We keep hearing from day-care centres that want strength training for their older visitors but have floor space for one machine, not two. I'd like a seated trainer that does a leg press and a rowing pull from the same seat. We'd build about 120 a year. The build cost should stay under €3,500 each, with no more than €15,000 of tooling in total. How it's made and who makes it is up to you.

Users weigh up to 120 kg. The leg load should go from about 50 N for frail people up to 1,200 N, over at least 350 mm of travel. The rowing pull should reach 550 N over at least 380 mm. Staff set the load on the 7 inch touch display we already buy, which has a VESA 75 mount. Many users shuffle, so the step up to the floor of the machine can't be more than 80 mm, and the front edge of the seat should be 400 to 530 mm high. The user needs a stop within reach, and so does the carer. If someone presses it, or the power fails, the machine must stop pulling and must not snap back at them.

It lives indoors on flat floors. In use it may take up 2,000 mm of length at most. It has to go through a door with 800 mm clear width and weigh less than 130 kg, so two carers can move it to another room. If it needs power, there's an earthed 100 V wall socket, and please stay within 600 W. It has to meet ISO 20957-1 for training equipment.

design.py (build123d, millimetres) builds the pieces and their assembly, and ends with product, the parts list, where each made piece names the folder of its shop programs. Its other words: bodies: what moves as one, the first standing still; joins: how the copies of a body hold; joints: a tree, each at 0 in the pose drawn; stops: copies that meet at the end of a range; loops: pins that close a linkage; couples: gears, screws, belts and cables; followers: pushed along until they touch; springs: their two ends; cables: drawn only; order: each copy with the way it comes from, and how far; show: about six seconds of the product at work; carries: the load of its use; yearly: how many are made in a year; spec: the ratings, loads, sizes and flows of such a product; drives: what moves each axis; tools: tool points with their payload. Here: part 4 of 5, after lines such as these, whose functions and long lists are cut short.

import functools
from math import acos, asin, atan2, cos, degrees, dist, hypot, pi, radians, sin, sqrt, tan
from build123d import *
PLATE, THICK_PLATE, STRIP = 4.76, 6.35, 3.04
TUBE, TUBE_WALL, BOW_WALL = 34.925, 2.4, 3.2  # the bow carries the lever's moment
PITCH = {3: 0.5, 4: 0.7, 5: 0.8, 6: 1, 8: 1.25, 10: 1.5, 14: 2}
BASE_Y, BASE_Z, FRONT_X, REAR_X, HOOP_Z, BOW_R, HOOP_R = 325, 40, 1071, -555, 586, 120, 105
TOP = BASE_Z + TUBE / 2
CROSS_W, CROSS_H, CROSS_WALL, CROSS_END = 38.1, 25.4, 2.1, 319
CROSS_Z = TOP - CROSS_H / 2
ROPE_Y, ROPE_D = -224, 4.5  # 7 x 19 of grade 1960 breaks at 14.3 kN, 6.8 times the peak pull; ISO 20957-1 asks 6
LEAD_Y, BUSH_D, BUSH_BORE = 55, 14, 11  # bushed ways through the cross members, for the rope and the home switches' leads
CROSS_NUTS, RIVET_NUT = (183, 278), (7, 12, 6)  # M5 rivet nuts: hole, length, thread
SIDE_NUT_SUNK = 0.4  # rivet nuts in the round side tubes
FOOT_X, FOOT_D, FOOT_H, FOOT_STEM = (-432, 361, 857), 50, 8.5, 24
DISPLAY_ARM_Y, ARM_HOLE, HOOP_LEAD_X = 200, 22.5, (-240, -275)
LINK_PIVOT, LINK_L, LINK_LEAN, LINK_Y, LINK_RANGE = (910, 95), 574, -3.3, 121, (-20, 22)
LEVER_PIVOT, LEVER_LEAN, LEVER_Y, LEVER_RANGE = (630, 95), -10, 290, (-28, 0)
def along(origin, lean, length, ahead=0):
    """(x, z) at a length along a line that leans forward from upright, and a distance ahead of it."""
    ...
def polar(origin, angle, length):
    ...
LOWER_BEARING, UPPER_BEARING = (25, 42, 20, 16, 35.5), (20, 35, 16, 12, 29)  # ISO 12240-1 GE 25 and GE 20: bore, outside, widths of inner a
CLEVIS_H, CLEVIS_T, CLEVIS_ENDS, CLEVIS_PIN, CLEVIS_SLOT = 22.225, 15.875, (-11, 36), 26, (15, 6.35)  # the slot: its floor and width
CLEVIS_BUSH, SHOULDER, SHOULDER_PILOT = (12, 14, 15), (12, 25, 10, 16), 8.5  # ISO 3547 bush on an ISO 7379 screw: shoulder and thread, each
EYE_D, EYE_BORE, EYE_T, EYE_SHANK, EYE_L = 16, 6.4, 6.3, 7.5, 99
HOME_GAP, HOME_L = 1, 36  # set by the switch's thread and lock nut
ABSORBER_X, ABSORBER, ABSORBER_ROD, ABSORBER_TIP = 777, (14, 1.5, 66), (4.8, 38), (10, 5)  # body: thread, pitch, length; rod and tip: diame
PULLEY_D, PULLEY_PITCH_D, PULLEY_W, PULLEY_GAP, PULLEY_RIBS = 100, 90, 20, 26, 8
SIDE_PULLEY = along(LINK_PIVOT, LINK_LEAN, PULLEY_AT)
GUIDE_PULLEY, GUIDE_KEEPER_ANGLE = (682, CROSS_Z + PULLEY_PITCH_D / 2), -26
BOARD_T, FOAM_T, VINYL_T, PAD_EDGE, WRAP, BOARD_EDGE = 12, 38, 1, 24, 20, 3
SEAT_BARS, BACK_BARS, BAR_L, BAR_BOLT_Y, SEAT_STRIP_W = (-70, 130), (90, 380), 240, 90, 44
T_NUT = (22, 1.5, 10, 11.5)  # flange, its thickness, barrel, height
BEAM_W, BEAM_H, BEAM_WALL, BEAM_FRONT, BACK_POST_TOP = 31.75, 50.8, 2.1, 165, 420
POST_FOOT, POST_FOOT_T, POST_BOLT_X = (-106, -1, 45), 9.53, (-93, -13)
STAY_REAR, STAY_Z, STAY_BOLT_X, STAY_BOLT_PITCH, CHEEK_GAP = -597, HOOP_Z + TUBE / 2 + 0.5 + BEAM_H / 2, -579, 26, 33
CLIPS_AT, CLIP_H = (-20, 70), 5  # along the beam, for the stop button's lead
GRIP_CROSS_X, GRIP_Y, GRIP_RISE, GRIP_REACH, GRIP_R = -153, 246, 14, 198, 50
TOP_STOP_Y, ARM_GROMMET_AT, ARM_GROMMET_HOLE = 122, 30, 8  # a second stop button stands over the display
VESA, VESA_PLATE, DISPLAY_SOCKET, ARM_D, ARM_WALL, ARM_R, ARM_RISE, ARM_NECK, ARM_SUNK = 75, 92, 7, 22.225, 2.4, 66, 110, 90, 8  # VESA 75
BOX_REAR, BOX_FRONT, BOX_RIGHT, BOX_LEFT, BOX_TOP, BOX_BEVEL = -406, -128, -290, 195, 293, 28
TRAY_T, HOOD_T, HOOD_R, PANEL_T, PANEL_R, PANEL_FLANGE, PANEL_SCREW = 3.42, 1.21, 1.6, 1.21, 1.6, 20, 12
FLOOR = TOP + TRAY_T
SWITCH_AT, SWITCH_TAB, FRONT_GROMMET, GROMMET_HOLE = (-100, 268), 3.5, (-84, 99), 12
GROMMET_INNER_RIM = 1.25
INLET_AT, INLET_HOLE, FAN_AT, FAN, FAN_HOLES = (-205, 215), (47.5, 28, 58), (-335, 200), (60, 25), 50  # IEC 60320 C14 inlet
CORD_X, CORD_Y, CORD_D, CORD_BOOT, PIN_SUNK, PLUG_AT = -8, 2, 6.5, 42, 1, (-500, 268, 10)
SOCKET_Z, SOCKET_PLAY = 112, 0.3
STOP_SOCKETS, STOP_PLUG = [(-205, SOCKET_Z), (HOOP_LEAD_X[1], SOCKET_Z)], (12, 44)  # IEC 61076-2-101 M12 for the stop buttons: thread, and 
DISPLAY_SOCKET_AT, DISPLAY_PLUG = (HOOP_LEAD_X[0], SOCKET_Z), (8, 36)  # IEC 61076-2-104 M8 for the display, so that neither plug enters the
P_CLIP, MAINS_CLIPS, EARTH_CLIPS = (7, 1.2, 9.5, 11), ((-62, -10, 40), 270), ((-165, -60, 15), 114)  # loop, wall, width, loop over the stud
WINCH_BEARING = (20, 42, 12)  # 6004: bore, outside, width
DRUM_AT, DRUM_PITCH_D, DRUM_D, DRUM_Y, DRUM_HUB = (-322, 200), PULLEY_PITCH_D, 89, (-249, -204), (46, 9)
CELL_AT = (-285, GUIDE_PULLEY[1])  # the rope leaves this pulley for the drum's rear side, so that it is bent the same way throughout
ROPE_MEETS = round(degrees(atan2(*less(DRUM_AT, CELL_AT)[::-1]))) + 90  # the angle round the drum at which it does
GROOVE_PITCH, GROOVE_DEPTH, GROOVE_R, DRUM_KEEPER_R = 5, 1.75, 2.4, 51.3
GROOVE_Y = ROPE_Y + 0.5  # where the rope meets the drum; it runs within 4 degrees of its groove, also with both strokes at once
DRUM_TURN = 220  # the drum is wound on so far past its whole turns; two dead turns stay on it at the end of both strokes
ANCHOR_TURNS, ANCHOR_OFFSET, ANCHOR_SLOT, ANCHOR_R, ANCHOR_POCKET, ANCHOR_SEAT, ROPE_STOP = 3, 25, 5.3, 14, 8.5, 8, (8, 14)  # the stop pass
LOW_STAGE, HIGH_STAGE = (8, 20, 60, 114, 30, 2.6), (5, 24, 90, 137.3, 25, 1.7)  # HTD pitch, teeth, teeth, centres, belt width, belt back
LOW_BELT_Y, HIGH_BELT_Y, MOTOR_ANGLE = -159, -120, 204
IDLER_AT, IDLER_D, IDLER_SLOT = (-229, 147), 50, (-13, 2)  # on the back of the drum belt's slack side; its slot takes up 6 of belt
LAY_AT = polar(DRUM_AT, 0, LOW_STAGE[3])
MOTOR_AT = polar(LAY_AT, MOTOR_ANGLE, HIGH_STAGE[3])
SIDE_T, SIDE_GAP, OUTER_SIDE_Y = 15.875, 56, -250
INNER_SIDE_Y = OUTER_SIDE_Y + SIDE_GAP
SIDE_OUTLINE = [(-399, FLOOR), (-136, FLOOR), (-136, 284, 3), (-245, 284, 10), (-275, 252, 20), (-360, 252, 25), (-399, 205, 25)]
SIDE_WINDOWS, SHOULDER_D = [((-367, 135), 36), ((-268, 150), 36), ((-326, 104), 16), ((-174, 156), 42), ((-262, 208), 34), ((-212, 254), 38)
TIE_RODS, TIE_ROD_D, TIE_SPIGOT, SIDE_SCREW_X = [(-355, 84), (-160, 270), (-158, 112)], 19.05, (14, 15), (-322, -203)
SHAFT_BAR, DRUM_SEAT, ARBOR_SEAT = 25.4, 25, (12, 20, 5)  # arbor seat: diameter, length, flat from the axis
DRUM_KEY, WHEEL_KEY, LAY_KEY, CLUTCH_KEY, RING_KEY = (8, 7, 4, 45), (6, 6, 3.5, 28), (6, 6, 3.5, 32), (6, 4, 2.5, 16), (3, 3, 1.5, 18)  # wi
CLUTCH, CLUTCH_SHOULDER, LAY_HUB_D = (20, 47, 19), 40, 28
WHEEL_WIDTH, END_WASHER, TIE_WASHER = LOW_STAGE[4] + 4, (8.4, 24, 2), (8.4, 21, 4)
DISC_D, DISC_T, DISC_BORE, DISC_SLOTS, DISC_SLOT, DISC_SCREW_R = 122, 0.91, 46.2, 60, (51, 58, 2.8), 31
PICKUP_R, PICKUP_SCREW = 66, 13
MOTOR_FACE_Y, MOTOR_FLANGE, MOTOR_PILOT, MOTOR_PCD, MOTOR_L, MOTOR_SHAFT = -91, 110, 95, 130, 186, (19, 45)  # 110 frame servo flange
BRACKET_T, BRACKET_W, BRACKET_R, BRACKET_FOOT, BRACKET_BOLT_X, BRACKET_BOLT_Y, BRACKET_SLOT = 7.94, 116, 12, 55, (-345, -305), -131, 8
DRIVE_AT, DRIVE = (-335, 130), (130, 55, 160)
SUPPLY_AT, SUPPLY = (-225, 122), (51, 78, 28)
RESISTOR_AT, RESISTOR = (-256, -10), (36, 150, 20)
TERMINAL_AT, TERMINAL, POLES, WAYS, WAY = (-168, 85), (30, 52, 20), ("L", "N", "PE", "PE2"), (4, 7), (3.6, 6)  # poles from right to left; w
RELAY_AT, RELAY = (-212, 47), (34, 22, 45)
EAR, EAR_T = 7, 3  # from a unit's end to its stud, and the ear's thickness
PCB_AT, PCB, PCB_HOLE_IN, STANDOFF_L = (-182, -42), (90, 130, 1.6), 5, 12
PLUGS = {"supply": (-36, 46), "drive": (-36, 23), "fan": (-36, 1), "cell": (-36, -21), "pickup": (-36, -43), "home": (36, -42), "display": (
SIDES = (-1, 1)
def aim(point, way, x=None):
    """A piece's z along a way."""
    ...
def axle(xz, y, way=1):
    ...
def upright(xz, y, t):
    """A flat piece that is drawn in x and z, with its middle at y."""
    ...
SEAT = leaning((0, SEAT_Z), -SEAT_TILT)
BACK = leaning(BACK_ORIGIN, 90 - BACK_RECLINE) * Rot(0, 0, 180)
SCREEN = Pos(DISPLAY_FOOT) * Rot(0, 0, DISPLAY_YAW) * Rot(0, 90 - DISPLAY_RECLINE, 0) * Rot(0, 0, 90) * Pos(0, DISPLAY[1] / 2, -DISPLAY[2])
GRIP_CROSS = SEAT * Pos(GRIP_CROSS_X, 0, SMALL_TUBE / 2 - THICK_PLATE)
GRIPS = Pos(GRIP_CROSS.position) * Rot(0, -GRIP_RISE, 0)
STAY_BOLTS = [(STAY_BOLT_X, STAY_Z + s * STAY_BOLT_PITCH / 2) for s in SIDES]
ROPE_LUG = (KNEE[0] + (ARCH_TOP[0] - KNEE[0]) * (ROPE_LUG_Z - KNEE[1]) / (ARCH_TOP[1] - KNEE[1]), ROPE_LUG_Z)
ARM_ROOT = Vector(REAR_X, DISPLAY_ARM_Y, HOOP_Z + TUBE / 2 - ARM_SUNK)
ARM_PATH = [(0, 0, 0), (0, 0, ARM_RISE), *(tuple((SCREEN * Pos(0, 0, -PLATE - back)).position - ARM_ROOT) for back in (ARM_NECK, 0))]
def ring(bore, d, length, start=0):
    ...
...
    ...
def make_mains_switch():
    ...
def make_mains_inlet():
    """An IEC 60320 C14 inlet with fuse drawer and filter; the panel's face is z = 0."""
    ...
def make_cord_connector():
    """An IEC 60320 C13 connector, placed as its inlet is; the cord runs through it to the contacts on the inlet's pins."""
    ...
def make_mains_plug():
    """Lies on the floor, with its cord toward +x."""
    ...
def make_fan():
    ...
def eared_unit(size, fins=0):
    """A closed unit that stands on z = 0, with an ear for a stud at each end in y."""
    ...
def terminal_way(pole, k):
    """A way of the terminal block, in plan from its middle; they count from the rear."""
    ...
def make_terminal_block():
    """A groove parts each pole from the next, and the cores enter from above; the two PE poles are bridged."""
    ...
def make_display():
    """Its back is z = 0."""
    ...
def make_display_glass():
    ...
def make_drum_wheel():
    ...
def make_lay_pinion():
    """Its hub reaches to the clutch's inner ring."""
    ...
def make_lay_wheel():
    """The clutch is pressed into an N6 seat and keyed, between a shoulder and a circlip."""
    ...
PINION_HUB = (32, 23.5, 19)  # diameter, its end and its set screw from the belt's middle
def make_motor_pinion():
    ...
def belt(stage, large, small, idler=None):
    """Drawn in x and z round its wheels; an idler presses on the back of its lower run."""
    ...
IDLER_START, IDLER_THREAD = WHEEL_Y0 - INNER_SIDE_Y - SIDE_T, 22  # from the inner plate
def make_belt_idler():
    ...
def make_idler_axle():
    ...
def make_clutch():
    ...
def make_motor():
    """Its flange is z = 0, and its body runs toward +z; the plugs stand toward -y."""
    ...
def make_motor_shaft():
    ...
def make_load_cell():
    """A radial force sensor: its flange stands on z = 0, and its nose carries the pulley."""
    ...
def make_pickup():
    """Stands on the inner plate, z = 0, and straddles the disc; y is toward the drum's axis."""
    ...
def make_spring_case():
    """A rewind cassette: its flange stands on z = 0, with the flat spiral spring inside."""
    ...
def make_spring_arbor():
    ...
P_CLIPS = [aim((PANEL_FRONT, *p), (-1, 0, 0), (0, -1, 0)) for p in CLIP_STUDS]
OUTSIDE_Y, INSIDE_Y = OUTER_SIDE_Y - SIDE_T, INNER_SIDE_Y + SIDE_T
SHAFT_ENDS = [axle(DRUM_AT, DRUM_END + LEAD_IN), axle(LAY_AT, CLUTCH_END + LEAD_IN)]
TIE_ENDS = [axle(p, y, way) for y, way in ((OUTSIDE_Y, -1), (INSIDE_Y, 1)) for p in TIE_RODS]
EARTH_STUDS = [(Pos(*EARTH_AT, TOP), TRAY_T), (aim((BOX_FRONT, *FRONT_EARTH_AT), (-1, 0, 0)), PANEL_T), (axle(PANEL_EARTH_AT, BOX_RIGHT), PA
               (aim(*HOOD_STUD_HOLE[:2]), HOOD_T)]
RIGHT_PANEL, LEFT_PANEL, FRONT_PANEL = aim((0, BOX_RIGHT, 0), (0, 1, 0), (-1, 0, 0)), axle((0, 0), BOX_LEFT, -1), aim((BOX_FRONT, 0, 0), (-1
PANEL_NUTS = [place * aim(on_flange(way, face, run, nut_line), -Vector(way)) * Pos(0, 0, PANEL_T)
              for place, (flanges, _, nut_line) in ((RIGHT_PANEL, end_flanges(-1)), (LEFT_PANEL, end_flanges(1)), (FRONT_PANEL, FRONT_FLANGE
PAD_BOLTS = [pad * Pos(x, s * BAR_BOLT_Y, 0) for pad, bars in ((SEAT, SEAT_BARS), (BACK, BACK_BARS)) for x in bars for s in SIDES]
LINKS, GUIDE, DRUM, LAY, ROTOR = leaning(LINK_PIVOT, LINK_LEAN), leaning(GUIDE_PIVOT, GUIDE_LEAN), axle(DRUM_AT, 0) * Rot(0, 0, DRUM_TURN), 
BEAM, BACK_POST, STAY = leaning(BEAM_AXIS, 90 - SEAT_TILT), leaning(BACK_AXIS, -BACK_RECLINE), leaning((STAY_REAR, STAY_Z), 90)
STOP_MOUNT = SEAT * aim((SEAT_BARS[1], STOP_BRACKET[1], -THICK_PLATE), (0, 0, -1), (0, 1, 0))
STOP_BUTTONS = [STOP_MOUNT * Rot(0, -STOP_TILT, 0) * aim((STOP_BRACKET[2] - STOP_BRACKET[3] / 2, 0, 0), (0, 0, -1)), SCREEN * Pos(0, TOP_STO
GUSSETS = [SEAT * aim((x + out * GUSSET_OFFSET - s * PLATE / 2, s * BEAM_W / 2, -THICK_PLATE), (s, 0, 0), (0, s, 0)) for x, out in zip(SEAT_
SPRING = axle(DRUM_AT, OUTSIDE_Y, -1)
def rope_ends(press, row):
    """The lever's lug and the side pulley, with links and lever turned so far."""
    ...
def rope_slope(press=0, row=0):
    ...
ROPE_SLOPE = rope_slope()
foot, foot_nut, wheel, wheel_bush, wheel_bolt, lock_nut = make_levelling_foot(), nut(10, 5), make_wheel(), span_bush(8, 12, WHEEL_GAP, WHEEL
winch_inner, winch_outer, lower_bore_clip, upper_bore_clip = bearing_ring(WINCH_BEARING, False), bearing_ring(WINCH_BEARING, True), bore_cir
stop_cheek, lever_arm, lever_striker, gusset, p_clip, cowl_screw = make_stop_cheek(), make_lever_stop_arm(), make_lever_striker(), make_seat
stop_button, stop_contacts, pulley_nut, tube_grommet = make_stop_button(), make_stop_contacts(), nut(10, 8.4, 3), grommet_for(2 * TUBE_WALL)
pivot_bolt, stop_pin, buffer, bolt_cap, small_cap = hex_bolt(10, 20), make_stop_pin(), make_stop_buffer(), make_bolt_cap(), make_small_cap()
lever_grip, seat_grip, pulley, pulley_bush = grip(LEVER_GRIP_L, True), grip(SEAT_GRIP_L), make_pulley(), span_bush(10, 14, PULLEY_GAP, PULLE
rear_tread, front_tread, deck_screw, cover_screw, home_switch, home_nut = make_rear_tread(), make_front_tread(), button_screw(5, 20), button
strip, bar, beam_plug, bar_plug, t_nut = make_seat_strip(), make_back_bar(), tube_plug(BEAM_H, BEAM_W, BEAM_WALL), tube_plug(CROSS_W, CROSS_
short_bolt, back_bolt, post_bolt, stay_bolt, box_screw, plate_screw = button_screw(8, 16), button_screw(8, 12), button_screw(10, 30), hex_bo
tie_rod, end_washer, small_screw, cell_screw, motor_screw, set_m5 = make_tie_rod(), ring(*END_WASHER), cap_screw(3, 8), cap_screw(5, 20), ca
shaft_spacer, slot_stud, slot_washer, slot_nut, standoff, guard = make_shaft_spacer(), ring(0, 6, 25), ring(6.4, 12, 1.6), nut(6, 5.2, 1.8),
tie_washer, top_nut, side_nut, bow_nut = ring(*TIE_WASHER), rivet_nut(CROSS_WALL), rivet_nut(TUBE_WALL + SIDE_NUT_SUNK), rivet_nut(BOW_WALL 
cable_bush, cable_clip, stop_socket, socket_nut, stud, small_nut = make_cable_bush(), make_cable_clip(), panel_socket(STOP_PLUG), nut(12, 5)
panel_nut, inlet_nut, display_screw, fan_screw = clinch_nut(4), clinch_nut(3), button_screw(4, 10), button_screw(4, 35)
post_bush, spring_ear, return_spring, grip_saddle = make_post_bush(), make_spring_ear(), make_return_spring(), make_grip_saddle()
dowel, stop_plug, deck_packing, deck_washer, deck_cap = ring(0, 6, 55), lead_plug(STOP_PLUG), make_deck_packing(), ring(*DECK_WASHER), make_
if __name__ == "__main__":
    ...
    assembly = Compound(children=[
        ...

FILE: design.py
        *[BEAM * aim((0, BEAM_W / 2, at), (0, 1, 0), (0, 0, 1)) * cable_clip for at in CLIPS_AT],  # Cable clip
        *[SEAT * Pos(x, 0, -THICK_PLATE) * strip for x in SEAT_BARS],  # Seat strip
        *[place * gusset for place in GUSSETS],  # Seat gusset
        *[BACK * Pos(x, 0, -CROSS_H / 2) * Rot(90, 0, 0) * bar for x in BACK_BARS],  # Back bar
        GRIPS * make_grip_tube(),  # Grip tube-1
        *[GRIP_CROSS * upright((0, 0), s * (BEAM_W + PLATE) / 2, PLATE) * grip_saddle for s in SIDES],  # Grip saddle
        STOP_MOUNT * make_stop_bracket(),  # Stop bracket-1
        *[place * beam_plug for place in (BEAM * Pos(0, 0, BEAM_FRONT), BACK_POST * Pos(0, 0, BACK_POST_TOP), STAY * Rot(180, 0, 0))],  # Beam plug
        *[BACK * aim((x, s * BAR_L / 2, -CROSS_H / 2), (0, s, 0)) * bar_plug for x in BACK_BARS for s in SIDES],  # Bar plug
        *[GRIPS * aim((GRIP_REACH, s * GRIP_Y, 0), (1, 0, 0)) * seat_grip for s in SIDES],  # Seat grip
        *[place * stop_button for place in STOP_BUTTONS],  # Emergency stop button
        *[place * stop_contacts for place in STOP_BUTTONS],  # Stop contacts
        SEAT * make_seat_board(),  # Seat board-1
        SEAT * make_seat_foam(),  # Seat foam-1
        SEAT * make_seat_cover(),  # Seat cover-1
        BACK * make_back_board(),  # Back board-1
        BACK * make_back_foam(),  # Back foam-1
        BACK * make_back_cover(),  # Back cover-1
        *[place * Pos(0, 0, BOARD_T) * t_nut for place in PAD_BOLTS],  # T nut
        *[place * aim((0, 0, -THICK_PLATE), (0, 0, -1)) * short_bolt for place in PAD_BOLTS[:4]],  # Seat screw, thread lock
        *[place * aim((0, 0, -CROSS_WALL), (0, 0, -1)) * back_bolt for place in PAD_BOLTS[4:]],  # Back screw, thread lock
        *[Pos(x, 0, TOP + POST_FOOT_T) * post_bolt for x in POST_BOLT_X],  # Post screw, thread lock
        *[axle(p, -CHEEK_GAP / 2 - PLATE, -1) * stay_bolt for p in STAY_BOLTS],  # Stay bolt
        *[axle(p, -CHEEK_GAP / 2 - PLATE, -1) * small_cap for p in STAY_BOLTS],  # Small cap
        *[axle(p, CHEEK_GAP / 2 + PLATE) * lock_nut for p in STAY_BOLTS],  # Lock nut
        SCREEN * make_display(),  # Display-1
        SCREEN * make_display_glass(),  # Display glass-1
        *[SCREEN * aim((*p, -PLATE), (0, 0, -1)) * display_screw for p in square(VESA)],  # Display screw
        Pos(0, 0, TOP) * make_tray(),  # Tray-1
        RIGHT_PANEL * make_right_panel(),  # Right panel-1
        LEFT_PANEL * make_left_panel(),  # Left panel-1
        FRONT_PANEL * make_front_panel(),  # Front panel-1
        Pos(0, 0, 0) * make_hood(),  # Hood-1
        *[aim(at, way) * cover_screw for at, way in HOOD_SCREWS + FRONT_SCREWS],  # Cover screw
        *[aim((x, y, TOP), (0, 0, -1)) * cover_screw for x, y in PANEL_FEET],  # Cover screw
        *[place * panel_nut for place in PANEL_NUTS],  # Panel nut
        *[Pos(x, y, FLOOR) * box_screw for x, y in BOX_SCREWS],  # Box screw, thread lock
        *[Pos(BOX_FRONT, y, BOX_TOP) * Rot(0, 0, turn) * guard for y, turn in ((BOX_RIGHT, -90), (BOX_LEFT, 0))],  # Corner guard
        aim((BOX_FRONT, *SWITCH_AT), (1, 0, 0), (0, 1, 0)) * make_mains_switch(),  # Mains switch-1
        aim((BOX_FRONT - PANEL_T / 2, *FRONT_GROMMET), (1, 0, 0)) * grommet_for(PANEL_T, inner_rim=GROMMET_INNER_RIM),  # Grommet-1
        aim((PANEL_FRONT - 2, *FRONT_GROMMET), (-1, 0, 0), (0, -1, 0)) * make_cable_tie(),  # Cable tie-1
        *[axle(p, BOX_LEFT) * stop_socket for p in STOP_SOCKETS],  # Panel socket
        *[axle(p, BOX_LEFT - PANEL_T, -1) * socket_nut for p in STOP_SOCKETS],  # Socket nut
        *[axle(p, BOX_LEFT) * stop_plug for p in STOP_SOCKETS],  # Lead plug
        axle(DISPLAY_SOCKET_AT, BOX_LEFT) * panel_socket(DISPLAY_PLUG),  # Display socket-1
        axle(DISPLAY_SOCKET_AT, BOX_LEFT - PANEL_T, -1) * home_nut,  # Display socket nut-1
        axle(DISPLAY_SOCKET_AT, BOX_LEFT) * lead_plug(DISPLAY_PLUG),  # Display plug-1
        *[axle((x, BASE_Z), BASE_Y - TUBE / 2 + TUBE_WALL) * tube_grommet for x in HOOP_LEAD_X],  # Tube grommet
        ARM_GROMMET * Pos(0, 0, ARM_WALL - 0.2) * grommet_for(2 * ARM_WALL - 0.4, ARM_GROMMET_HOLE, 1.4),  # Arm grommet-1
        axle(INLET_AT, BOX_LEFT) * make_mains_inlet(),  # Mains inlet-1
        axle(INLET_AT, BOX_LEFT) * make_cord_connector(),  # Cord connector-1
        Pos(*PLUG_AT[:2], 0) * make_mains_plug(),  # Mains plug-1
        *[axle(p, BOX_LEFT + 3) * small_screw for p in INLET_SCREWS],  # Small screw
        *[axle(p, BOX_LEFT - PANEL_T, -1) * inlet_nut for p in INLET_SCREWS],  # Inlet nut
        axle(FAN_AT, BOX_LEFT - PANEL_T, -1) * make_fan(),  # Fan-1
        *[axle(p, BOX_LEFT) * fan_screw for p in FAN_SCREWS],  # Fan screw
        *[axle(p, BOX_LEFT - PANEL_T - FAN[1], -1) * small_nut for p in FAN_SCREWS],  # Small lock nut
        axle((0, 0), OUTER_SIDE_Y, -1) * make_outer_plate(),  # Outer plate-1
        axle((0, 0), INSIDE_Y, -1) * make_inner_plate(),  # Inner plate-1
        *[axle(p, OUTER_SIDE_Y + SIDE_GAP / 2) * tie_rod for p in TIE_RODS],  # Tie rod
        *[aim((x, y, TOP), (0, 0, -1)) * plate_screw for x, y in SIDE_SCREWS],  # Plate screw, thread lock
        *[axle(p, y, way) * winch_inner for p in (DRUM_AT, LAY_AT) for y, way in ((OUTER_SIDE_Y, -1), (INNER_SIDE_Y, 1))],  # Large bearing inner ring
        *[axle(p, y, way) * winch_outer for p in (DRUM_AT, LAY_AT) for y, way in ((OUTER_SIDE_Y, -1), (INNER_SIDE_Y, 1))],  # Large bearing outer ring
        *[place * end_washer for place in SHAFT_ENDS],  # End washer
        *[place * Pos(0, 0, END_WASHER[2]) * short_bolt for place in SHAFT_ENDS],  # Shaft screw, thread lock
        *[place * tie_washer for place in TIE_ENDS],  # Tie washer
        *[place * Pos(0, 0, TIE_WASHER[2]) * short_bolt for place in TIE_ENDS],  # Shaft screw, thread lock
        DRUM * make_drum_shaft(),  # Drum shaft-1
        DRUM * make_drum(),  # Rope drum-1
        DRUM * Pos(DRUM_SEAT / 2 - DRUM_KEY[2], 0, DRUM_KEY_Y) * parallel_key(DRUM_KEY),  # Drum key-1
        DRUM * aim((DRUM_SEAT / 2 + DRUM_KEY[1] - DRUM_KEY[2] + 6, 0, DRUM_SCREW_Y), (1, 0, 0)) * set_m5,  # Set screw, thread lock-1
        DRUM * ANCHOR * drilled_seat(ROPE_D, *ROPE_STOP),  # Rope stop-1
        DRUM * Pos(0, 0, DRUM_Y[1]) * make_encoder_disc(),  # Encoder disc-1
        *[DRUM * Pos(*p, DRUM_Y[1] + DISC_T) * small_screw for p in DISC_SCREWS],  # Disc screw, thread lock
        *[shaft * Pos(0, 0, INNER_RACE) * shaft_spacer for shaft in (DRUM, LAY)],  # Shaft spacer
        DRUM * Pos(WINCH_BEARING[0] / 2 - WHEEL_KEY[2], 0, DRUM_END) * square_key(WHEEL_KEY),  # Wheel key-1
        DRUM * Pos(0, 0, LOW_BELT_Y) * make_drum_wheel(),  # Drum belt wheel-1
        LAY * make_lay_shaft(),  # Lay shaft-1
        LAY * Pos(WINCH_BEARING[0] / 2 - LAY_KEY[2], 0, LAY_KEY_Y) * parallel_key(LAY_KEY),  # Lay key-1
        LAY * Pos(0, 0, LOW_BELT_Y) * make_lay_pinion(),  # Lay pinion-1
        LAY * Pos(CLUTCH[0] / 2 - CLUTCH_KEY[2], 0, CLUTCH_END) * square_key(CLUTCH_KEY),  # Clutch key-1
        LAY * Pos(0, 0, CLUTCH_Y) * make_clutch(),  # Sprag clutch-1
        LAY * Pos(CLUTCH[1] / 2 - RING_KEY[2], 0, CLUTCH_Y + RING_KEY[3]) * square_key(RING_KEY),  # Ring key-1
        LAY * Pos(0, 0, HIGH_BELT_Y) * make_lay_wheel(),  # Lay belt wheel-1
        LAY * Pos(0, 0, CLUTCH_Y + CLUTCH[2]) * Rot(0, 0, 180) * bore_circlip(CLUTCH),  # Clutch circlip-1

        axle(IDLER_AT, INSIDE_Y) * make_belt_idler(),  # Belt idler-1
        axle(IDLER_AT, INSIDE_Y) * make_idler_axle(),  # Idler axle-1
        axle(IDLER_AT, INNER_SIDE_Y, -1) * ring(8.4, 16, 1.6),  # Idler washer-1
        axle(IDLER_AT, INNER_SIDE_Y - 1.6, -1) * hex_bolt(8, 35),  # Idler bolt, thread lock-1
        axle((0, 0), LOW_BELT_Y, -1) * belt(LOW_STAGE, DRUM_AT, LAY_AT, IDLER_AT),  # Drum belt-1
        axle((0, 0), HIGH_BELT_Y, -1) * belt(HIGH_STAGE, LAY_AT, MOTOR_AT),  # Motor belt-1
        SPRING * make_spring_case(),  # Rewind case-1
        SPRING * Rot(0, 0, -DRUM_TURN) * make_spring_arbor(),  # Rewind arbor-1
        *[axle(p, OUTSIDE_Y - 2, -1) * cover_screw for p in SPRING_SCREWS],  # Cover screw
        axle((DRUM_AT[0], DRUM_AT[1] - PICKUP_R), INNER_SIDE_Y, -1) * make_pickup(),  # Encoder pickup-1
        *[axle(p, INNER_SIDE_Y - 3, -1) * small_screw for p in PICKUP_SCREWS],  # Small screw
        axle(CELL_AT, INSIDE_Y) * make_load_cell(),  # Load cell-1
        *[axle(p, INSIDE_Y + 8) * cell_screw for p in CELL_SCREWS],  # Cell screw, thread lock
        axle(CELL_AT, ROPE_Y - PULLEY_GAP / 2, -1) * hex_bolt(10, 40),  # Cell bolt, thread lock-1
        *[place * dowel for place in (axle(CELL_KEEPER, INSIDE_Y - 2, -1), *(axle(p, OUTSIDE_Y + 2) for p in DRUM_KEEPERS))],  # Keeper dowel
        Pos(MOTOR_AT[0], MOTOR_FACE_Y, FLOOR) * make_motor_bracket(),  # Motor bracket-1
        *[Pos(*p, TOP) * slot_stud for p in BRACKET_STUDS],  # Bracket stud
        *[Pos(*p, FLOOR + BRACKET_T) * slot_washer for p in BRACKET_STUDS],  # Bracket washer
        *[Pos(*p, FLOOR + BRACKET_T + 1.6) * slot_nut for p in BRACKET_STUDS],  # Bracket nut
        ROTOR * Pos(0, 0, MOTOR_FACE_Y) * make_motor(),  # Servo motor-1
        ROTOR * Pos(0, 0, MOTOR_FACE_Y) * make_motor_shaft(),  # Motor shaft-1
        *[ROTOR * Pos(*p, MOTOR_FACE_Y + 12) * motor_screw for p in MOTOR_BOLTS],  # Motor screw, thread lock
        ROTOR * Pos(0, 0, HIGH_BELT_Y) * make_motor_pinion(),  # Motor pinion-1
        ROTOR * aim((0, -MOTOR_SHAFT[0] / 2 - 6, HIGH_BELT_Y + PINION_HUB[2]), (0, -1, 0)) * set_m5,  # Set screw, thread lock-2
        Pos(*DRIVE_AT, FLOOR) * eared_unit(DRIVE, 9),  # Servo drive-1
        Pos(*SUPPLY_AT, FLOOR) * eared_unit(SUPPLY),  # Power supply-1
        Pos(*RESISTOR_AT, FLOOR) * eared_unit(RESISTOR),  # Braking resistor-1
        Pos(*TERMINAL_AT, FLOOR) * make_terminal_block(),  # Terminal block-1
        Pos(*RELAY_AT, FLOOR) * eared_unit(RELAY),  # Mains relay-1
        *[Pos(*p, TOP) * stud for p in UNIT_STUDS],  # Unit stud
        *[Pos(*p, FLOOR + EAR_T) * small_nut for p in UNIT_STUDS],  # Small lock nut
        *[place * Pos(0, 0, -PANEL_T) * stud for place in P_CLIPS],  # Clip stud
        *[place * p_clip for place in P_CLIPS],  # P clip
        *[place * Pos(0, 0, 2 * P_CLIP[1]) * small_nut for place in P_CLIPS],  # Small lock nut
        *[place * stud for place, _ in EARTH_STUDS],  # Earth stud
        *[place * Pos(0, 0, sheet) * small_nut for place, sheet in EARTH_STUDS],  # Earth nut
        *[Pos(x, y, TOP) * standoff for x, y in STANDOFFS],  # Standoff
        Pos(*PCB_AT, PCB_Z) * make_controller_board(),  # Controller board-1
        *[Pos(x, y, PCB_Z + PCB[2]) * small_screw for x, y in STANDOFFS],  # Small screw
    ])


# ================================================================ the product
def copies(name, *numbers):
    """Names of copies: one number counts from 1, two give the first and the last."""
    first, last = numbers if len(numbers) == 2 else (1, numbers[0])
    return [f"{name}-{k}" for k in range(first, last + 1)]


def ones(*names):
    return [f"{name}-1" for name in names]


def made(material, finish, *names):
    return {name: {"folder": name.lower().replace(" ", "_"), "material": material, "finish": finish} for name in names}


def bought(what, finish=None, material=None, grams=None, **more):
    return {"bought": what, **{k: v for k, v in (("finish", finish), ("material", material), ("grams", grams)) if v}, **more}


def thread(d, start, end, male=False, pitch=None):
    return {"male": male, "d": d, "pitch": pitch or PITCH[d], "from": list(start), "to": list(end)}


def point(xz, y=0):
    return [xz[0], y, xz[1]]


WHITE, SILVER, GREY, GREEN, TREAD, BLACK = "#ececea paint", "#b9b8bc paint", "#8c8c90 paint", "#93cc32 plastic", "#474644 plastic", "black plastic"
S235, S355, DC01, C45, ALUMINIUM = "mild steel S235", "structural steel S355", "steel DC01", "steel C45", "aluminium 6061-T6"
PULLEY_UNIT = "rope pulley 100 mm for 4.5 mm rope, glass-filled nylon, sealed ball bearing, bore 10"
MOTOR_UNIT = "AC servo motor 750 W, 5.3 N m, 1350 rpm, 110 flange, with 17-bit encoder"
SPRING_UNIT = "spiral spring rewind cassette 0.9 N m, 8 turns"
CORD_UNIT = "IEC 60320 C13 connector 10 A, moulded on its cord"
WHEEL_UNIT = "transport wheel 65 x 26 with span bush, bore 8"
DISPLAY_UNIT = "7 inch touch display 24 V 4 W with speaker, RS-485, VESA 75"
STOP_UNIT = "emergency stop button 22 mm, latching, 2 NC contacts"
ABSORBER_UNIT = "self-compensating hydraulic shock absorber M14 x 1.5, stroke 12.5, 20 J a stroke, for 180 to 400 kg, with return spring and nylon tip"
LOWER_UNIT, UPPER_UNIT = (f"spherical plain bearing GE {b[0]} UK, {b[0]} x {b[1]} x {b[2]}, PTFE-lined, maintenance-free" for b in (LOWER_BEARING, UPPER_BEARING))
IDLER_UNIT = "plain belt idler 50 x 34 on two sealed ball bearings, axle tapped M8"

PIECES = {
    **made(S355, WHITE, "Front bow", "Rear hoop", "Spine", "Cross member", "Upright", "Guide link", "Cross tube", "Seat post", "Seat beam", "Back post", "Back stay", "Back bar",
           "Grip tube", "Plate rail", "Display arm", "Upper hub", "Guide hub", "Lower hub", "Pulley stub", "Foot rest", "Footplate", "Post foot", "Post bush", "Seat strip", "Stay sleeve",
           "Link hub", "Link stop arm", "Link striker", "Absorber bush", "Seat gusset"),
    **made("aluminium 5052-H32", WHITE, "Deck"),
    **made(S235, WHITE, "Foot boss", "Wheel fork", "Lever lug", "Link lug", "Guide lug", "Pulley cheek", "Keeper pin", "Hoop cheek", "Top tab", "Skirt tab", "Tower plate", "Display plate",
           "Fork plate", "Pulley fork", "Outer bracket", "Inner bracket", "Stop bracket", "Heel rod", "Grip saddle", "Stop cheek", "Spring ear"),
    **made(S355, SILVER, "Lever arch", "Lever socket", "Horn", "Rope lug", "Lever stop arm", "Lever striker"),
    **made(C45, "zinc steel", "Link shaft", "Lower shaft", "Upper shaft", "Guide shaft", "Stop pin", "Tie rod", "Rope clevis"),
    **made(C45, "blackened steel", "Drum shaft", "Lay shaft"),
    **made(S235, "zinc steel", "Shaft spacer", "Tray", "Motor bracket"),
    **made(DC01, GREY, "Hood", "Right panel", "Left panel", "Front panel"),
    **made(ALUMINIUM, "aluminium", "Outer plate", "Inner plate", "Rope drum"),
    **made("stainless steel 304", "stainless steel", "Encoder disc"),
    **made("ABS", "#eeecee plastic", "Rear cowl", "Front cowl"),
    **made("rubber", TREAD, "Rear tread", "Front tread", "Ramp tread", "Plate tread"),
    **made("rubber", "black rubber", "Stop buffer"),
    **made("plywood", "beech", "Seat board", "Back board"),
    **made("foam", "#e8dfa8 plastic", "Seat foam", "Back foam"),
    **made("fabric", GREEN, "Seat cover", "Back cover"),  # vinyl-coated cloth
    **made("FR4", "green plastic", "Controller board"),
    "Levelling foot": bought("levelling foot 50 mm, M10 x 24", "zinc steel", "steel", 70, threads=[thread(10, (0, 0, FOOT_H), (0, 0, FOOT_H + FOOT_STEM), True)]),
    "Transport wheel": bought(WHEEL_UNIT, BLACK, "PP", 60),
    "Wheel bush": bought(WHEEL_UNIT, "zinc steel", "steel", 15),
    "Large bearing inner ring": bought("BEARING 6004"), "Large bearing outer ring": bought("BEARING 6004"),
    "Lower bearing inner ring": bought(LOWER_UNIT, "chrome", "steel", 66), "Lower bearing outer ring": bought(LOWER_UNIT, "steel", "steel", 52),
    "Upper bearing inner ring": bought(UPPER_UNIT, "chrome", "steel", 35), "Upper bearing outer ring": bought(UPPER_UNIT, "steel", "steel", 31),
    "Large circlip": bought("circlip DIN 471 25 x 1.2", "blackened steel", "spring steel", 1.9),
    "Small circlip": bought("circlip DIN 471 20 x 1.2", "blackened steel", "spring steel", 1.3),
    "Clutch circlip": bought("circlip DIN 472 47 x 1.75", "blackened steel", "spring steel", 6.1),
    "Large bore circlip": bought("circlip DIN 472 42 x 1.75", "blackened steel", "spring steel", 5.4),
    "Small bore circlip": bought("circlip DIN 472 35 x 1.5", "blackened steel", "spring steel", 3.5),
    # it meets the striker in the last 4 degrees before the rear stop, and takes the 14 J of a plate that falls back freely; the rest of the stroke is undamped
    "Shock absorber": bought(ABSORBER_UNIT, "blackened steel", "steel", 52, threads=[thread(ABSORBER[0], (0, 0, 0), (0, 0, -ABSORBER[2]), True, ABSORBER[1])]),
    "Absorber rod": bought(ABSORBER_UNIT, "chrome", "steel", 7),
    "Absorber nut": bought("lock nut M14 x 1.5, 17 across flats", "blackened steel", "steel", 4, threads=[thread(ABSORBER[0], (0, 0, 0), (0, 0, HEXAGON[ABSORBER[0]][1]), False, ABSORBER[1])]),
    "Clevis screw, thread lock": bought("hardened and ground shoulder screw ISO 7379 12 x 25, M10", "blackened steel", "steel", 46,
                                        threads=[thread(SHOULDER[2], (0, 0, -SHOULDER[1]), (0, 0, -SHOULDER[1] - SHOULDER[3]), True)]),
    "Clevis bush": bought("PTFE-lined wrapped bush ISO 3547 12 x 14 x 15", "zinc steel", "steel", 4),
    # each pulls 74 N at home and 198 N at the rear stop: 8 to 16 N m for the pair, which with the rewind spring's 7 to 9 outweighs the lever's 2 to 17
    "Return spring": bought("extension spring with hooks, wire 3, outside 22, 23 coils, free length 102, 5.2 N/mm, initial tension 56 N", "zinc steel", "spring steel", 85),
    "Deck packing": bought("rubber washer 5 x 12 x 1.5", "black rubber", "rubber", 0.2),
    "Deck washer": bought("large washer DIN 9021 M5", "zinc steel", "steel", 1.5),
    "Deck cap": bought("snap-on screw cap 18 mm", "#e6e2d6 plastic", "HDPE", 0.6),
    "Bolt cap": bought("push-on cap for M10 hexagon heads", BLACK, "HDPE", 3),
    "Small cap": bought("push-on cap for M8 hexagon heads", BLACK, "HDPE", 2),
    "Rail plug": bought("ribbed plug for 19 mm tube", "white plastic", "HDPE", 2),
    "Beam plug": bought("ribbed plug for 51 x 32 tube", BLACK, "HDPE", 8),
    "Spine plug": bought("ribbed plug for 51 x 35 tube", BLACK, "HDPE", 9),
    "Bar plug": bought("ribbed plug for 38 x 25 tube", BLACK, "HDPE", 5),
    "Lever grip": bought("rubber grip 25 x 180, closed end", "#26292d plastic", "rubber", 70),
    "Seat grip": bought("rubber grip 25 x 150, closed end", "#26292d plastic", "rubber", 60),
    "Rope eye": bought("swaged eye terminal for 4.5 mm 7 x 19 wire rope, 14.3 kN", "stainless steel", "stainless steel 304", 30),
    "Rope pulley": bought(PULLEY_UNIT, "#9a9a96 plastic", "PA6-GF30", 140),
    "Pulley bush": bought(PULLEY_UNIT, "zinc steel", "steel", 25),
    "Home switch": bought("inductive proximity home switch M8 x 1 with M8 plug, range 2 mm, PNP, 24 V 10 mA", "nickel", "brass", 15, threads=[thread(8, (0, 0, 0), (0, 0, HOME_L), True, 1)]),
    "Emergency stop button": bought(STOP_UNIT, "#c8201c plastic", "PA6", 20, threads=[thread(22, (0, 0, 0), (0, 0, -14), True, 1)]),
    "Stop contacts": bought(STOP_UNIT, "#e2c21c plastic", "PA6", 35, threads=[thread(22, (0, 0, -PLATE), (0, 0, -16), False, 1)]),
    "T nut": bought("pronged T-nut M8", "zinc steel", "steel", 7, threads=[thread(8, (0, 0, -T_NUT[3]), (0, 0, 0))]),
    "Display": bought(DISPLAY_UNIT, BLACK, "ABS", 320, threads=[thread(4, (*p, 0), (*p, 8)) for p in square(VESA)]),
    "Display glass": bought(DISPLAY_UNIT, "#4a5560 paint", "glass", 35),
    "Corner guard": bought("self-adhesive rubber corner guard 28 mm", "#15181e plastic", "rubber", 6),
    "Mains switch": bought("SWITCH rocker", BLACK),
    "Grommet": bought("push-in rubber grommet for a 12 mm hole", BLACK, "rubber", 1),
    "Tube grommet": bought("rubber grommet for a 12 mm hole in a 5 mm wall", BLACK, "rubber", 1),
    "Arm grommet": bought("rubber grommet for an 8 mm hole in a 4 mm wall", BLACK, "rubber", 0.5),
    "Mains inlet": bought("IEC 60320 C14 inlet 250 V 10 A with fuse and line filter in a steel can", "black paint", "steel", 80),
    "Fan": bought("fan 60 x 25, 24 V 2 W", BLACK, "PBT-GF30", 55),
    "Drum key": bought("parallel key DIN 6885 A 8 x 7 x 45", "steel", C45, 19),
    "Clutch key": bought("parallel key DIN 6885-3 B 6 x 4 x 16", "steel", C45, 3),
    "Wheel key": bought("parallel key DIN 6885 B 6 x 6 x 28", "steel", C45, 8),
    "Lay key": bought("parallel key DIN 6885 A 6 x 6 x 32", "steel", C45, 9),
    "Ring key": bought("parallel key DIN 6885 B 3 x 3 x 18", "steel", C45, 1),
    # on the lay shaft it carries 18 N m at the rated pull and 32 at the peak
    "Sprag clutch": bought("sprag one-way clutch CSK20PP-2RS 20 x 47 x 19, both rings keyed, 50 N m", "steel", "steel", 150),
    "Drum belt wheel": bought("timing pulley HTD 8M, 60 teeth, 30 wide, on a steel hub, bore 20 with keyway", "aluminium", "aluminium", 950),
    "Lay pinion": bought("timing pulley HTD 8M, 20 teeth, 30 wide, flanged, bore 20 with keyway", "blackened steel", "steel", 420),
    "Lay belt wheel": bought("timing pulley HTD 5M, 90 teeth, 25 wide, bore 47 N6 with shoulder, keyway and groove 49.5 x 1.85", "aluminium", "aluminium", 520),
    "Motor pinion": bought("timing pulley HTD 5M, 24 teeth, 25 wide, flanged, bore 19 with keyway", "blackened steel", "steel", 210,
                           threads=[thread(5, (0, -PINION_HUB[0] / 2, PINION_HUB[2]), (0, -MOTOR_SHAFT[0] / 2, PINION_HUB[2]))]),
    "Drum belt": bought("toothed belt HTD 576-8M-30", "black rubber", "rubber", 102),
    "Motor belt": bought("toothed belt HTD 580-5M-25", "black rubber", "rubber", 55),
    "Belt idler": bought(IDLER_UNIT, "aluminium", "aluminium", 190),
    "Idler axle": bought(IDLER_UNIT, "zinc steel", "steel", 45, threads=[thread(8, (0, 0, 0), (0, 0, IDLER_THREAD))]),
    "Rewind case": bought(SPRING_UNIT, "zinc steel", "steel", 260),
    "Rewind arbor": bought(SPRING_UNIT, "steel", "steel", 30),
    "Encoder pickup": bought("slotted optical quadrature encoder pickup, 5 V 30 mA", BLACK, "PC", 6),
    "Load cell": bought("radial force load cell 5 kN, 350 ohm bridge, 5 V", "stainless steel", "stainless steel 304", 330,
                        threads=[thread(10, (0, 0, ROPE_Y + PULLEY_GAP / 2 - INSIDE_Y), (0, 0, ROPE_Y + PULLEY_GAP / 2 - INSIDE_Y + 20))]),
    "Servo motor": bought(MOTOR_UNIT, "#202226 paint", "aluminium", 5400),
    "Motor shaft": bought(MOTOR_UNIT, "steel", "steel", 220),
    "Servo drive": bought("AC servo drive 750 W, 100-240 V, 12 A peak, torque mode, safe torque off, dynamic brake, RS-485", "#3a3d42 plastic", "aluminium", 1300),
    "Power supply": bought("enclosed power supply 100-240 V to 24 V 1.1 A 25 W", "aluminium", "aluminium", 200),
    "Braking resistor": bought("aluminium-clad braking resistor 50 ohm 150 W with thermal switch", "#c9a94a paint", "aluminium", 280),
    "Terminal block": bought("covered terminal block, poles L, N and two bridged PE of 4 ways each, 250 V 16 A", "#9a9a96 plastic", "PA6 V0", 45),
    "Mains relay": bought("flange-mounted power relay, 2 NO contacts 250 V 20 A, coil 24 V 2 W", BLACK, "PBT-GF30 V0", 70),
    "End washer": bought("large washer DIN 9021 M8", "zinc steel", "steel", 6),
    "Tie washer": bought("thick washer DIN 7349 M8", "zinc steel", "steel", 9),
    "Cable bush": bought("nylon snap bush 11 x 14 x 40", BLACK, "PA6", 3),
    "Cable clip": bought("self-adhesive clip for a 5 mm lead", "white plastic", "PA6", 1),
    "P clip": bought("screw-fixed nylon P clip for a 7 mm bundle", "white plastic", "PA6", 0.6),
    "Cable tie": bought("cable tie 3.6 mm", BLACK, "PA6", 0.5),
    "Panel socket": bought("M12 panel socket, A-coded, 4 poles, 24 V, with leads", "nickel", "brass", 18, threads=[thread(12, (0, 0, 0), (0, 0, -10), True, 1.5), thread(12, (0, 0, 4), (0, 0, 12), True, 1)]),
    "Lead plug": bought("M12 plug, A-coded, 4 poles, moulded on its lead", BLACK, "PVC", 14, threads=[thread(12, (0, 0, 4), (0, 0, 12), False, 1)]),
    "Display socket": bought("M8 panel socket, 4 poles, 24 V, with leads", "nickel", "brass", 9, threads=[thread(8, (0, 0, 0), (0, 0, -10), True, 1), thread(8, (0, 0, 4), (0, 0, 12), True, 1)]),
    "Display plug": bought("M8 plug, 4 poles, moulded on its lead", BLACK, "PVC", 7, threads=[thread(8, (0, 0, 4), (0, 0, 12), False, 1)]),
    "Socket nut": bought("lock nut M12 x 1.5", "nickel", "brass", 3, threads=[thread(12, (0, 0, 0), (0, 0, 5), False, 1.5)]),
    "Rope stop": bought("swaged steel stop sleeve 8 x 14 for 4.5 mm wire rope", "zinc steel", "steel", 4),
    **{name: bought(f"flush knurled rivet nut M5, grip {grip:g}", "zinc steel", "steel", 2, set=True, threads=[thread(5, (0, 0, RIVET_NUT[2] - RIVET_NUT[1]), (0, 0, -RIVET_NUT[1]))])
       for name, grip in (("Rivet nut", CROSS_WALL), ("Side rivet nut", TUBE_WALL + SIDE_NUT_SUNK), ("Bow rivet nut", BOW_WALL + SIDE_NUT_SUNK))},
    "Cord connector": bought(CORD_UNIT, BLACK, "PVC", 25),
    "Mains plug": bought("earthed mains plug 100 V 15 A, moulded on its cord", BLACK, "PVC", 30),
    **{name: bought(what, "blackened steel") for name, what in {
        "Wheel bolt": "ISO4762 M8x50", "Cover screw": "ISO7380 M4x8", "Cowl screw": "ISO7380 M5x10", "Display screw": "ISO7380 M4x10", "Fan screw": "ISO7380 M4x35",
        "Seat screw, thread lock": "ISO7380 M8x16", "Back screw, thread lock": "ISO7380 M8x12", "Post screw, thread lock": "ISO7380 M10x30"}.items()},
    **{name: bought(what) for name, what in {
        "Foot nut": "ISO4035 M10", "Lock nut": "ISO7040 M8", "Small lock nut": "ISO10511 M4", "Pivot bolt, thread lock": "ISO4017 M10x20", "Eye bolt": "ISO7380 M6x25", "Eye nut": "ISO7040 M6",
        "Fork stud, thread lock": "ISO4026 M10x65", "Fork washer": "ISO7089 M10", "Pulley bolt": "ISO4017 M10x50", "Pulley nut": "ISO7040 M10", "Switch nut": "ISO4035 M8x1", "Deck screw": "ISO7380 M5x20", "Stay bolt": "ISO4017 M8x55",
        "Box screw, thread lock": "ISO4762 M5x16", "Small screw": "ISO4762 M3x8", "Plate screw, thread lock": "ISO4762 M6x16", "Set screw, thread lock": "ISO4026 M5x6",
        "Cell screw, thread lock": "ISO4762 M5x20", "Cell bolt, thread lock": "ISO4017 M10x40", "Keeper dowel": "ISO2338 6x55", "Shaft screw, thread lock": "ISO7380 M8x16", "Disc screw, thread lock": "ISO4762 M3x8",
        "Bracket stud": "STUD M6x25", "Bracket washer": "ISO7089 M6", "Bracket nut": "ISO7040 M6", "Motor screw, thread lock": "ISO4762 M8x20", "Unit stud": "STUD M4x12",
        "Earth stud": "STUD M4x12", "Earth nut": "ISO10511 M4", "Standoff": "STANDOFF M3x12", "Panel nut": "CLINCH M4", "Inlet nut": "CLINCH M3",
        "Idler bolt, thread lock": "ISO4017 M8x35", "Idler washer": "ISO7089 M8", "Clip stud": "STUD M4x12", "Display socket nut": "ISO4035 M8x1"}.items()},
}


def evens(names):
    return names[1::2]


def odds(names):
    return names[::2]


def to(how, piece, *others):
    """One copy joined to several."""
    return [[other, piece, how] for group in others for other in ([group] if isinstance(group, str) else group)]


def pairs(how, firsts, seconds):
    """Equal shares of the first copies joined to each of the second."""
    return [[first, seconds[k * len(seconds) // len(firsts)], how] for k, first in enumerate(firsts)]


MEMBERS, LEVER_LUGS, LINK_LUGS, BOLTS, COVER_SCREWS = copies("Cross member", 14), copies("Lever lug", 4), copies("Link lug", 2), copies("Pivot bolt, thread lock", 26), copies("Cover screw", 17)
LOWER_INNER, LOWER_OUTER, UPPER_INNER, UPPER_OUTER, WINCH_INNER, WINCH_OUTER = (copies(f"{size} bearing {kind} ring", n) for size, n in (("Lower", 5), ("Upper", 4), ("Large", 4)) for kind in ("inner", "outer"))
DISC_FIXINGS, SHAFT_SCREWS, COWL_FIXINGS = copies("Disc screw, thread lock", 3), copies("Shaft screw, thread lock", 8), copies("Cowl screw", 9)
SET_SCREWS, SMALL_NUTS, CLINCH_NUTS = copies("Set screw, thread lock", 2), copies("Small lock nut", 20), copies("Panel nut", 14)
UPPER_HUBS, UPPER_SHAFTS = copies("Upper hub", 2) + ones("Guide hub"), copies("Upper shaft", 2) + ones("Guide shaft")
LOWER_HOMES, UPPER_HOMES = 2 * ones("Link hub") + copies("Lower hub", 3), UPPER_HUBS + ones("Guide hub")  # the hub of each bearing
LARGE_CLIPS, SMALL_CLIPS, LARGE_BORE_CLIPS, SMALL_BORE_CLIPS = copies("Large circlip", 4), copies("Small circlip", 4), copies("Large bore circlip", 5), copies("Small bore circlip", 4)
SOCKETS, LEVER_ARMS, LEVER_STRIKERS = copies("Lever socket", 2), copies("Lever stop arm", 2), copies("Lever striker", 2)

BODIES = {
    "base": ones("Spine"),
    "links": copies("Upright", 2) + UPPER_HUBS[:2] + LOWER_OUTER[:2] + UPPER_OUTER[:2] + LARGE_BORE_CLIPS[:2] + SMALL_BORE_CLIPS[:2] + ["Pulley nut-2"]
    + ones("Link hub", "Link stop arm", "Link striker", "Cross tube", "Pulley stub", "Fork plate", "Pulley fork", "Fork stud, thread lock", "Fork washer", "Pulley bush"),
    "footplate": ones("Plate rail", "Footplate", "Heel rod", "Plate tread") + copies("Outer bracket", 2) + copies("Inner bracket", 2) + copies("Rail plug", 2)
    + UPPER_SHAFTS + UPPER_INNER + SMALL_CLIPS + BOLTS[20:] + copies("Bolt cap", 6),
    "guide": ones("Guide link", "Lower hub", "Guide hub") + [LOWER_OUTER[2], LARGE_BORE_CLIPS[2]] + UPPER_OUTER[2:] + SMALL_BORE_CLIPS[2:],
    "absorber rod": ones("Absorber rod"),
    "lever": ones("Lever arch", "Rope lug", "Clevis screw, thread lock") + SOCKETS + LEVER_ARMS + LEVER_STRIKERS + copies("Horn", 2) + copies("Lever grip", 2) + LOWER_HOMES[3:] + LOWER_OUTER[3:] + LARGE_BORE_CLIPS[3:],
    "eye": ones("Rope clevis", "Clevis bush", "Rope eye", "Eye bolt", "Eye nut"), "side pulley": ["Rope pulley-1"], "guide pulley": ["Rope pulley-2"], "cell pulley": ["Rope pulley-3"],
    "drum": ones("Drum shaft", "Rope drum", "Drum key", "Set screw, thread lock", "Rope stop", "Encoder disc", "Shaft spacer", "Wheel key", "Drum belt wheel", "End washer", "Rewind arbor")
    + DISC_FIXINGS + WINCH_INNER[:2] + SHAFT_SCREWS[:1],
    # the sprag clutch is locked while the motor pulls; it only overruns when the spring winds the rope in
    "lay": ones("Lay shaft", "Lay key", "Lay pinion", "Clutch key", "Sprag clutch", "Ring key", "Lay belt wheel", "Clutch circlip") + WINCH_INNER[2:] + ["Shaft spacer-2", "End washer-2", SHAFT_SCREWS[1]],
    "idler": ones("Belt idler"),
    "rotor": ["Motor shaft-1", "Motor pinion-1", SET_SCREWS[1]],
    "right wheel": ["Transport wheel-1"], "left wheel": ["Transport wheel-2"],
}

JOINS = [
    # base frame
    *to("weld", "Spine-1", MEMBERS, copies("Guide lug", 2), copies("Stop cheek", 2), copies("Post bush", 2), "Absorber bush-1"), *pairs("weld", copies("Spring ear", 2), MEMBERS[8:10]),
    *to("weld", "Rear hoop-1", MEMBERS[:6], copies("Foot boss", 2), copies("Hoop cheek", 2), "Display arm-1", "Front bow-1"),
    *to("weld", "Front bow-1", MEMBERS[6:], copies("Foot boss", 3, 6), copies("Wheel fork", 4)),
    *pairs("weld", LEVER_LUGS, MEMBERS[8:10]), *pairs("weld", LEVER_LUGS, MEMBERS[10:12]), *pairs("weld", LINK_LUGS, MEMBERS[10:12]), *pairs("weld", LINK_LUGS, MEMBERS[12:]),
    *(join for cheek in copies("Pulley cheek", 2) for join in to("weld", cheek, MEMBERS[8], MEMBERS[10], "Keeper pin-1")),
    *pairs("weld", copies("Top tab", 5), [*LINK_LUGS, *copies("Guide lug", 2), LINK_LUGS[1]]),
    *to("weld", "Foot rest-1", "Spine-1", MEMBERS[8:10]),
    *pairs("weld", copies("Skirt tab", 2), MEMBERS[12:]), *pairs("weld", LEVER_LUGS, copies("Tower plate", 2)), ["Display plate-1", "Display arm-1", "weld"],
    *pairs("crimp", copies("Rivet nut", 6), [MEMBERS[k] for k in (6, 7, 0, 2, 1, 3)]), *to("crimp", "Rear hoop-1", copies("Side rivet nut", 2)), *to("crimp", "Front bow-1", copies("Bow rivet nut", 2)),
    *pairs("snap", copies("Cable bush", 8), odds(MEMBERS)[1:5] + odds(MEMBERS)[2:6]),
    # links, footplate and lever
    *pairs("weld", LOWER_HOMES, copies("Upright", 2) + ones("Guide link") + SOCKETS), *pairs("weld", UPPER_HUBS, copies("Upright", 2) + ones("Guide link")),
    *to("weld", "Cross tube-1", copies("Upright", 2)), *to("weld", "Pulley stub-1", "Upright-1", "Fork plate-1"), ["Pulley fork-1", "Fork plate-1", "weld"], *to("weld", "Link stop arm-1", "Link hub-1", "Link striker-1"),
    *to("weld", "Footplate-1", "Plate rail-1", "Heel rod-1", copies("Outer bracket", 2), copies("Inner bracket", 2)),
    *to("weld", "Lever arch-1", copies("Horn", 2), "Rope lug-1", SOCKETS), *(join for others in (SOCKETS, LOWER_HOMES[3:], LEVER_STRIKERS) for join in pairs("weld", LEVER_ARMS, others)),
    # seat frame
    *to("weld", "Seat beam-1", "Seat post-1", "Back post-1", copies("Seat strip", 2), "Grip tube-1"), *to("weld", "Back post-1", "Back stay-1", copies("Back bar", 2)),
    ["Post foot-1", "Seat post-1", "weld"], ["Stop bracket-1", "Seat strip-2", "weld"], *to("weld", "Back stay-1", copies("Stay sleeve", 2)),
    *to("weld", "Seat beam-1", copies("Seat gusset", 4)), *pairs("weld", copies("Seat gusset", 4), copies("Seat strip", 2)),
    *(join for tube in ones("Seat beam", "Grip tube") for join in to("weld", tube, copies("Grip saddle", 2))),
    # bearings, plugs and grips; the winch's inner rings are a push fit, held by end screws or shoulders, and caps and plugs grip by ribs
    *pairs("press", LOWER_OUTER + UPPER_OUTER, LOWER_HOMES + UPPER_HOMES), *pairs("snap", LARGE_BORE_CLIPS + SMALL_BORE_CLIPS, LOWER_HOMES + UPPER_HOMES),
    *pairs("snap", LARGE_CLIPS + SMALL_CLIPS, ["Link shaft-1", "Lower shaft-2", "Upper shaft-1", "Guide shaft-1"]), ["Clevis bush-1", "Rope clevis-1", "press"],
    *to("press", "Outer plate-1", odds(WINCH_OUTER), copies("Keeper dowel", 2, 4)), *to("press", "Inner plate-1", evens(WINCH_OUTER), "Keeper dowel-1"), *pairs("press", WINCH_INNER, ones("Drum shaft", "Lay shaft")),
    ["Sprag clutch-1", "Lay belt wheel-1", "press"], ["Clutch circlip-1", "Lay belt wheel-1", "snap"], ["Ring key-1", "Sprag clutch-1", "glue"],  # the key is set in with retaining compound
    *pairs("press", copies("Deck cap", 4), copies("Deck washer", 4)),
    *to("press", "Tray-1", copies("Standoff", 4), copies("Unit stud", 10), copies("Bracket stud", 2)), *pairs("press", copies("Earth stud", 5), ones("Tray", "Front panel", "Right panel", "Left panel", "Hood")),
    *pairs("press", CLINCH_NUTS[:8], ones("Right panel", "Left panel")), *to("press", "Front panel-1", CLINCH_NUTS[8:], copies("Clip stud", 6)), *to("press", "Left panel-1", copies("Inlet nut", 2)),
    *pairs("press", copies("Stop buffer", 6), copies("Stop pin", 6)), *pairs("press", copies("Bolt cap", 6), BOLTS[20:]), *pairs("press", copies("Small cap", 2), copies("Stay bolt", 2)),
    ["Spine plug-1", "Spine-1", "press"], *to("press", "Plate rail-1", copies("Rail plug", 2)), *pairs("press", copies("Beam plug", 3), ones("Seat beam", "Back post", "Back stay")), *pairs("press", copies("Bar plug", 4), copies("Back bar", 2)),
    *pairs("press", copies("Lever grip", 2), copies("Horn", 2)), *to("press", "Grip tube-1", copies("Seat grip", 2)), *pairs("press", copies("T nut", 8), ones("Seat board", "Back board")),
    # pads, treads and fittings; a cover is stapled under its board as well as glued, and the cord's connector is only plugged in
    *(join for pad in ("Seat", "Back") for join in to("glue", f"{pad} board-1", f"{pad} foam-1", f"{pad} cover-1")),
    *to("glue", "Deck-1", copies("Rear tread", 2), copies("Front tread", 2)), ["Ramp tread-1", "Rear cowl-1", "glue"], ["Plate tread-1", "Footplate-1", "glue"],
    *to("glue", "Front panel-1", copies("Corner guard", 2)), ["Mains switch-1", "Front panel-1", "snap"], *to("glue", "Seat beam-1", copies("Cable clip", 2)), ["Cord connector-1", "Mains inlet-1", "press"],
]


def hinge(name, on, moves, xz, y=0, **more):
    return {"name": name, "type": "hinge", "on": on, "moves": moves, "at": point(xz, y), "axis": [0, 1, 0], **more}


# ---------------------------------------------------------------- the rope: lever, side pulley, guide pulley, load cell pulley, drum
def bearing_to(a, b):
    return degrees(atan2(b[1] - a[1], b[0] - a[0]))


def rope_run(press=0, row=0):
    """The rope's length from the lever to the underside of the guide pulley."""
    r, (eye, side) = PULLEY_PITCH_D / 2, rope_ends(press, row)
    wrap = radians(rope_slope(press, row) + 180)
    return sqrt(dist(eye, side) ** 2 - r ** 2) + dist(side, GUIDE_PULLEY) + r * wrap


PRESS_RATIO = -round(degrees((rope_run(LINK_RANGE[1]) - rope_run(LINK_RANGE[0])) / (DRUM_PITCH_D / 2)) / (LINK_RANGE[1] - LINK_RANGE[0]), 1)
ROW_RATIO = -round(degrees((rope_run(LINK_RANGE[0], LEVER_RANGE[0]) - rope_run(LINK_RANGE[0])) / (DRUM_PITCH_D / 2)) / LEVER_RANGE[0], 1)
ROPE_FALL, ROPE_RISE = bearing_to(SIDE_PULLEY, GUIDE_PULLEY), bearing_to(CELL_AT, DRUM_AT) - 360


def heading(angle):
    return point(polar((0, 0), angle, 1))


def over(body, pulley, start, end):
    """Round a pulley, from one heading to another."""
    return [[body, point(polar(pulley, h + 90, PULLEY_PITCH_D / 2), ROPE_Y), heading(h)] for h in (start, (start + end) / 2, end)]


ROPE = [*(["eye", point(polar(ROPE_LUG, ROPE_SLOPE, CLEVIS_PIN + reach), ROPE_Y), heading(ROPE_SLOPE)] for reach in (EYE_D, EYE_L)),
        *over("links", SIDE_PULLEY, ROPE_SLOPE, ROPE_FALL), *over("base", GUIDE_PULLEY, ROPE_FALL, -180), *over("base", CELL_AT, -180, ROPE_RISE),
        *(["drum", point(polar(DRUM_AT, ROPE_MEETS - a, DRUM_PITCH_D / 2), GROOVE_Y - GROOVE_PITCH * a / 360), heading(ROPE_MEETS - a - 90)] for a in (*range(0, WOUND - 30, 60), WOUND)),
        *(["drum", point(along(DRUM_AT, DRUM_TURN, -z, ANCHOR_OFFSET), ANCHOR_Y), heading(-90 - DRUM_TURN)] for z in (ANCHOR_BEND[1], ANCHOR_SEAT + ROPE_STOP[1]))]


# ---------------------------------------------------------------- leads
def lead(d, finish, *corners):
    """A lead on the base through straights and round corners; a fourth figure gives a corner its own radius."""
    points = [Vector(c[:3]) for c in corners]
    ways = [(b - a).normalized() for a, b in zip(points, points[1:])]
    through = [(points[0], ways[0])]
    for corner, p, a, b in zip(corners[1:], points[1:], ways, ways[1:]):
        back = (corner[3] if len(corner) > 3 else 3.5 * d) * tan(radians(a.get_angle(b) / 2))
        through += [(p - a * back, a), (p + b * back, b)]
    return {"d": d, "finish": finish, "through": [["base", [round(v, 2) for v in p], [round(v, 3) for v in way]] for p, way in through + [(points[-1], ways[-1])]]}


def from_plug(name, rise, shift=0):
    x, y = PCB_AT[0] + PLUGS[name][0], PCB_AT[1] + PLUGS[name][1] + shift
    return (x, y, PCB_Z + PCB[2]), (x, y, rise)


def down_to(x, y, z, height):
    return (x, y, height), (x, y, z)


def to_pole(pole, k, height):
    """Down into a way of the terminal block."""
    x, y = terminal_way(pole, k)
    return down_to(TERMINAL_AT[0] + x, TERMINAL_AT[1] + y, FLOOR + TERMINAL[2] - WAY[1], height)


def at(place, *local):
    return tuple((place * Pos(*local)).position)


def up_the_hoop(plug_end, x, inside):
    """From a plug on the box, through a grommet and along the hoop to the foot of the display's arm."""
    y, z = BASE_Y - inside, HOOP_Z - inside
    return (x, BOX_LEFT + plug_end, SOCKET_Z), (x, 260, SOCKET_Z), (x, 260, BASE_Z), (x, y, BASE_Z, 12), (REAR_X, y, BASE_Z, HOOP_R), (REAR_X, y, z, HOOP_R - inside)


def home_lead(shift, *last):
    y = FRONT_GROMMET[0] + shift
    return lead(3, JACKET, *from_plug("home", FRONT_GROMMET[1], shift), (BOX_FRONT + 14, y, FRONT_GROMMET[1]), (BOX_FRONT + 8, shift - LEAD_Y, CROSS_Z), *last)


JACKET, BROWN, BLUE, EARTH = "black rubber", "brown plastic", "blue plastic", "green yellow plastic"
(INLET_X, INLET_Z), INLET_Y, SWITCH_X, FRONT_LUG_X, HOOD_LUG_X = INLET_AT, BOX_LEFT - 55, BOX_FRONT - 14.5, PANEL_FRONT - 1.4, PANEL_REAR + 1.4

DRIVE_X, DRIVE_TOP, SUPPLY_TOP, RELAY_TOP = DRIVE_AT[0] + DRIVE[0] / 2, FLOOR + DRIVE[2], FLOOR + SUPPLY[2], FLOOR + RELAY[2]
SLEEVED, CLIP_X, EARTH_RUN_Z = 3.4, PANEL_FRONT - P_CLIP[0] / 2 - P_CLIP[1], EARTH_CLIPS[1] + P_CLIP[3]
LIVE_OUT, LIVE_IN = ([(SWITCH_X, SWITCH_AT[0] - s * SWITCH_TAB, SWITCH_AT[1]), (SWITCH_X, SWITCH_AT[0] - s * SWITCH_TAB, z, 3 * SLEEVED), (CLIP_X, MAINS_CLIPS[0][0] - 10, z), (CLIP_X, MAINS_CLIPS[0][-1] + 15, z)]
                     for s in SIDES for z in [MAINS_CLIPS[1] + P_CLIP[3] + s * SLEEVED / 2])
BESIDE, ARM_CORNERS = Vector(at(SCREEN, 4.3, 0, 0)) - SCREEN.position, [ARM_ROOT + p for p in ARM_PATH]
MOTOR_PLUG_Y, MOTOR_PLUG_Z = [MOTOR_FACE_Y + MOTOR_L - back for back in (66, 18)], MOTOR_AT[1] + MOTOR_FLANGE / 2 + 18
PICKUP_WAY, ARM_WAY_Z = SIDE_WINDOWS[2][0], -PLATE - ARM_GROMMET_AT
RIGHT_LUG_Y, LEFT_LUG_Y, EDGE_WAY_X = BOX_RIGHT + PANEL_T + 1.4, BOX_LEFT - PANEL_T - 1.4, (SIDE_OUTLINE[1][0] + PANEL_FRONT) / 2
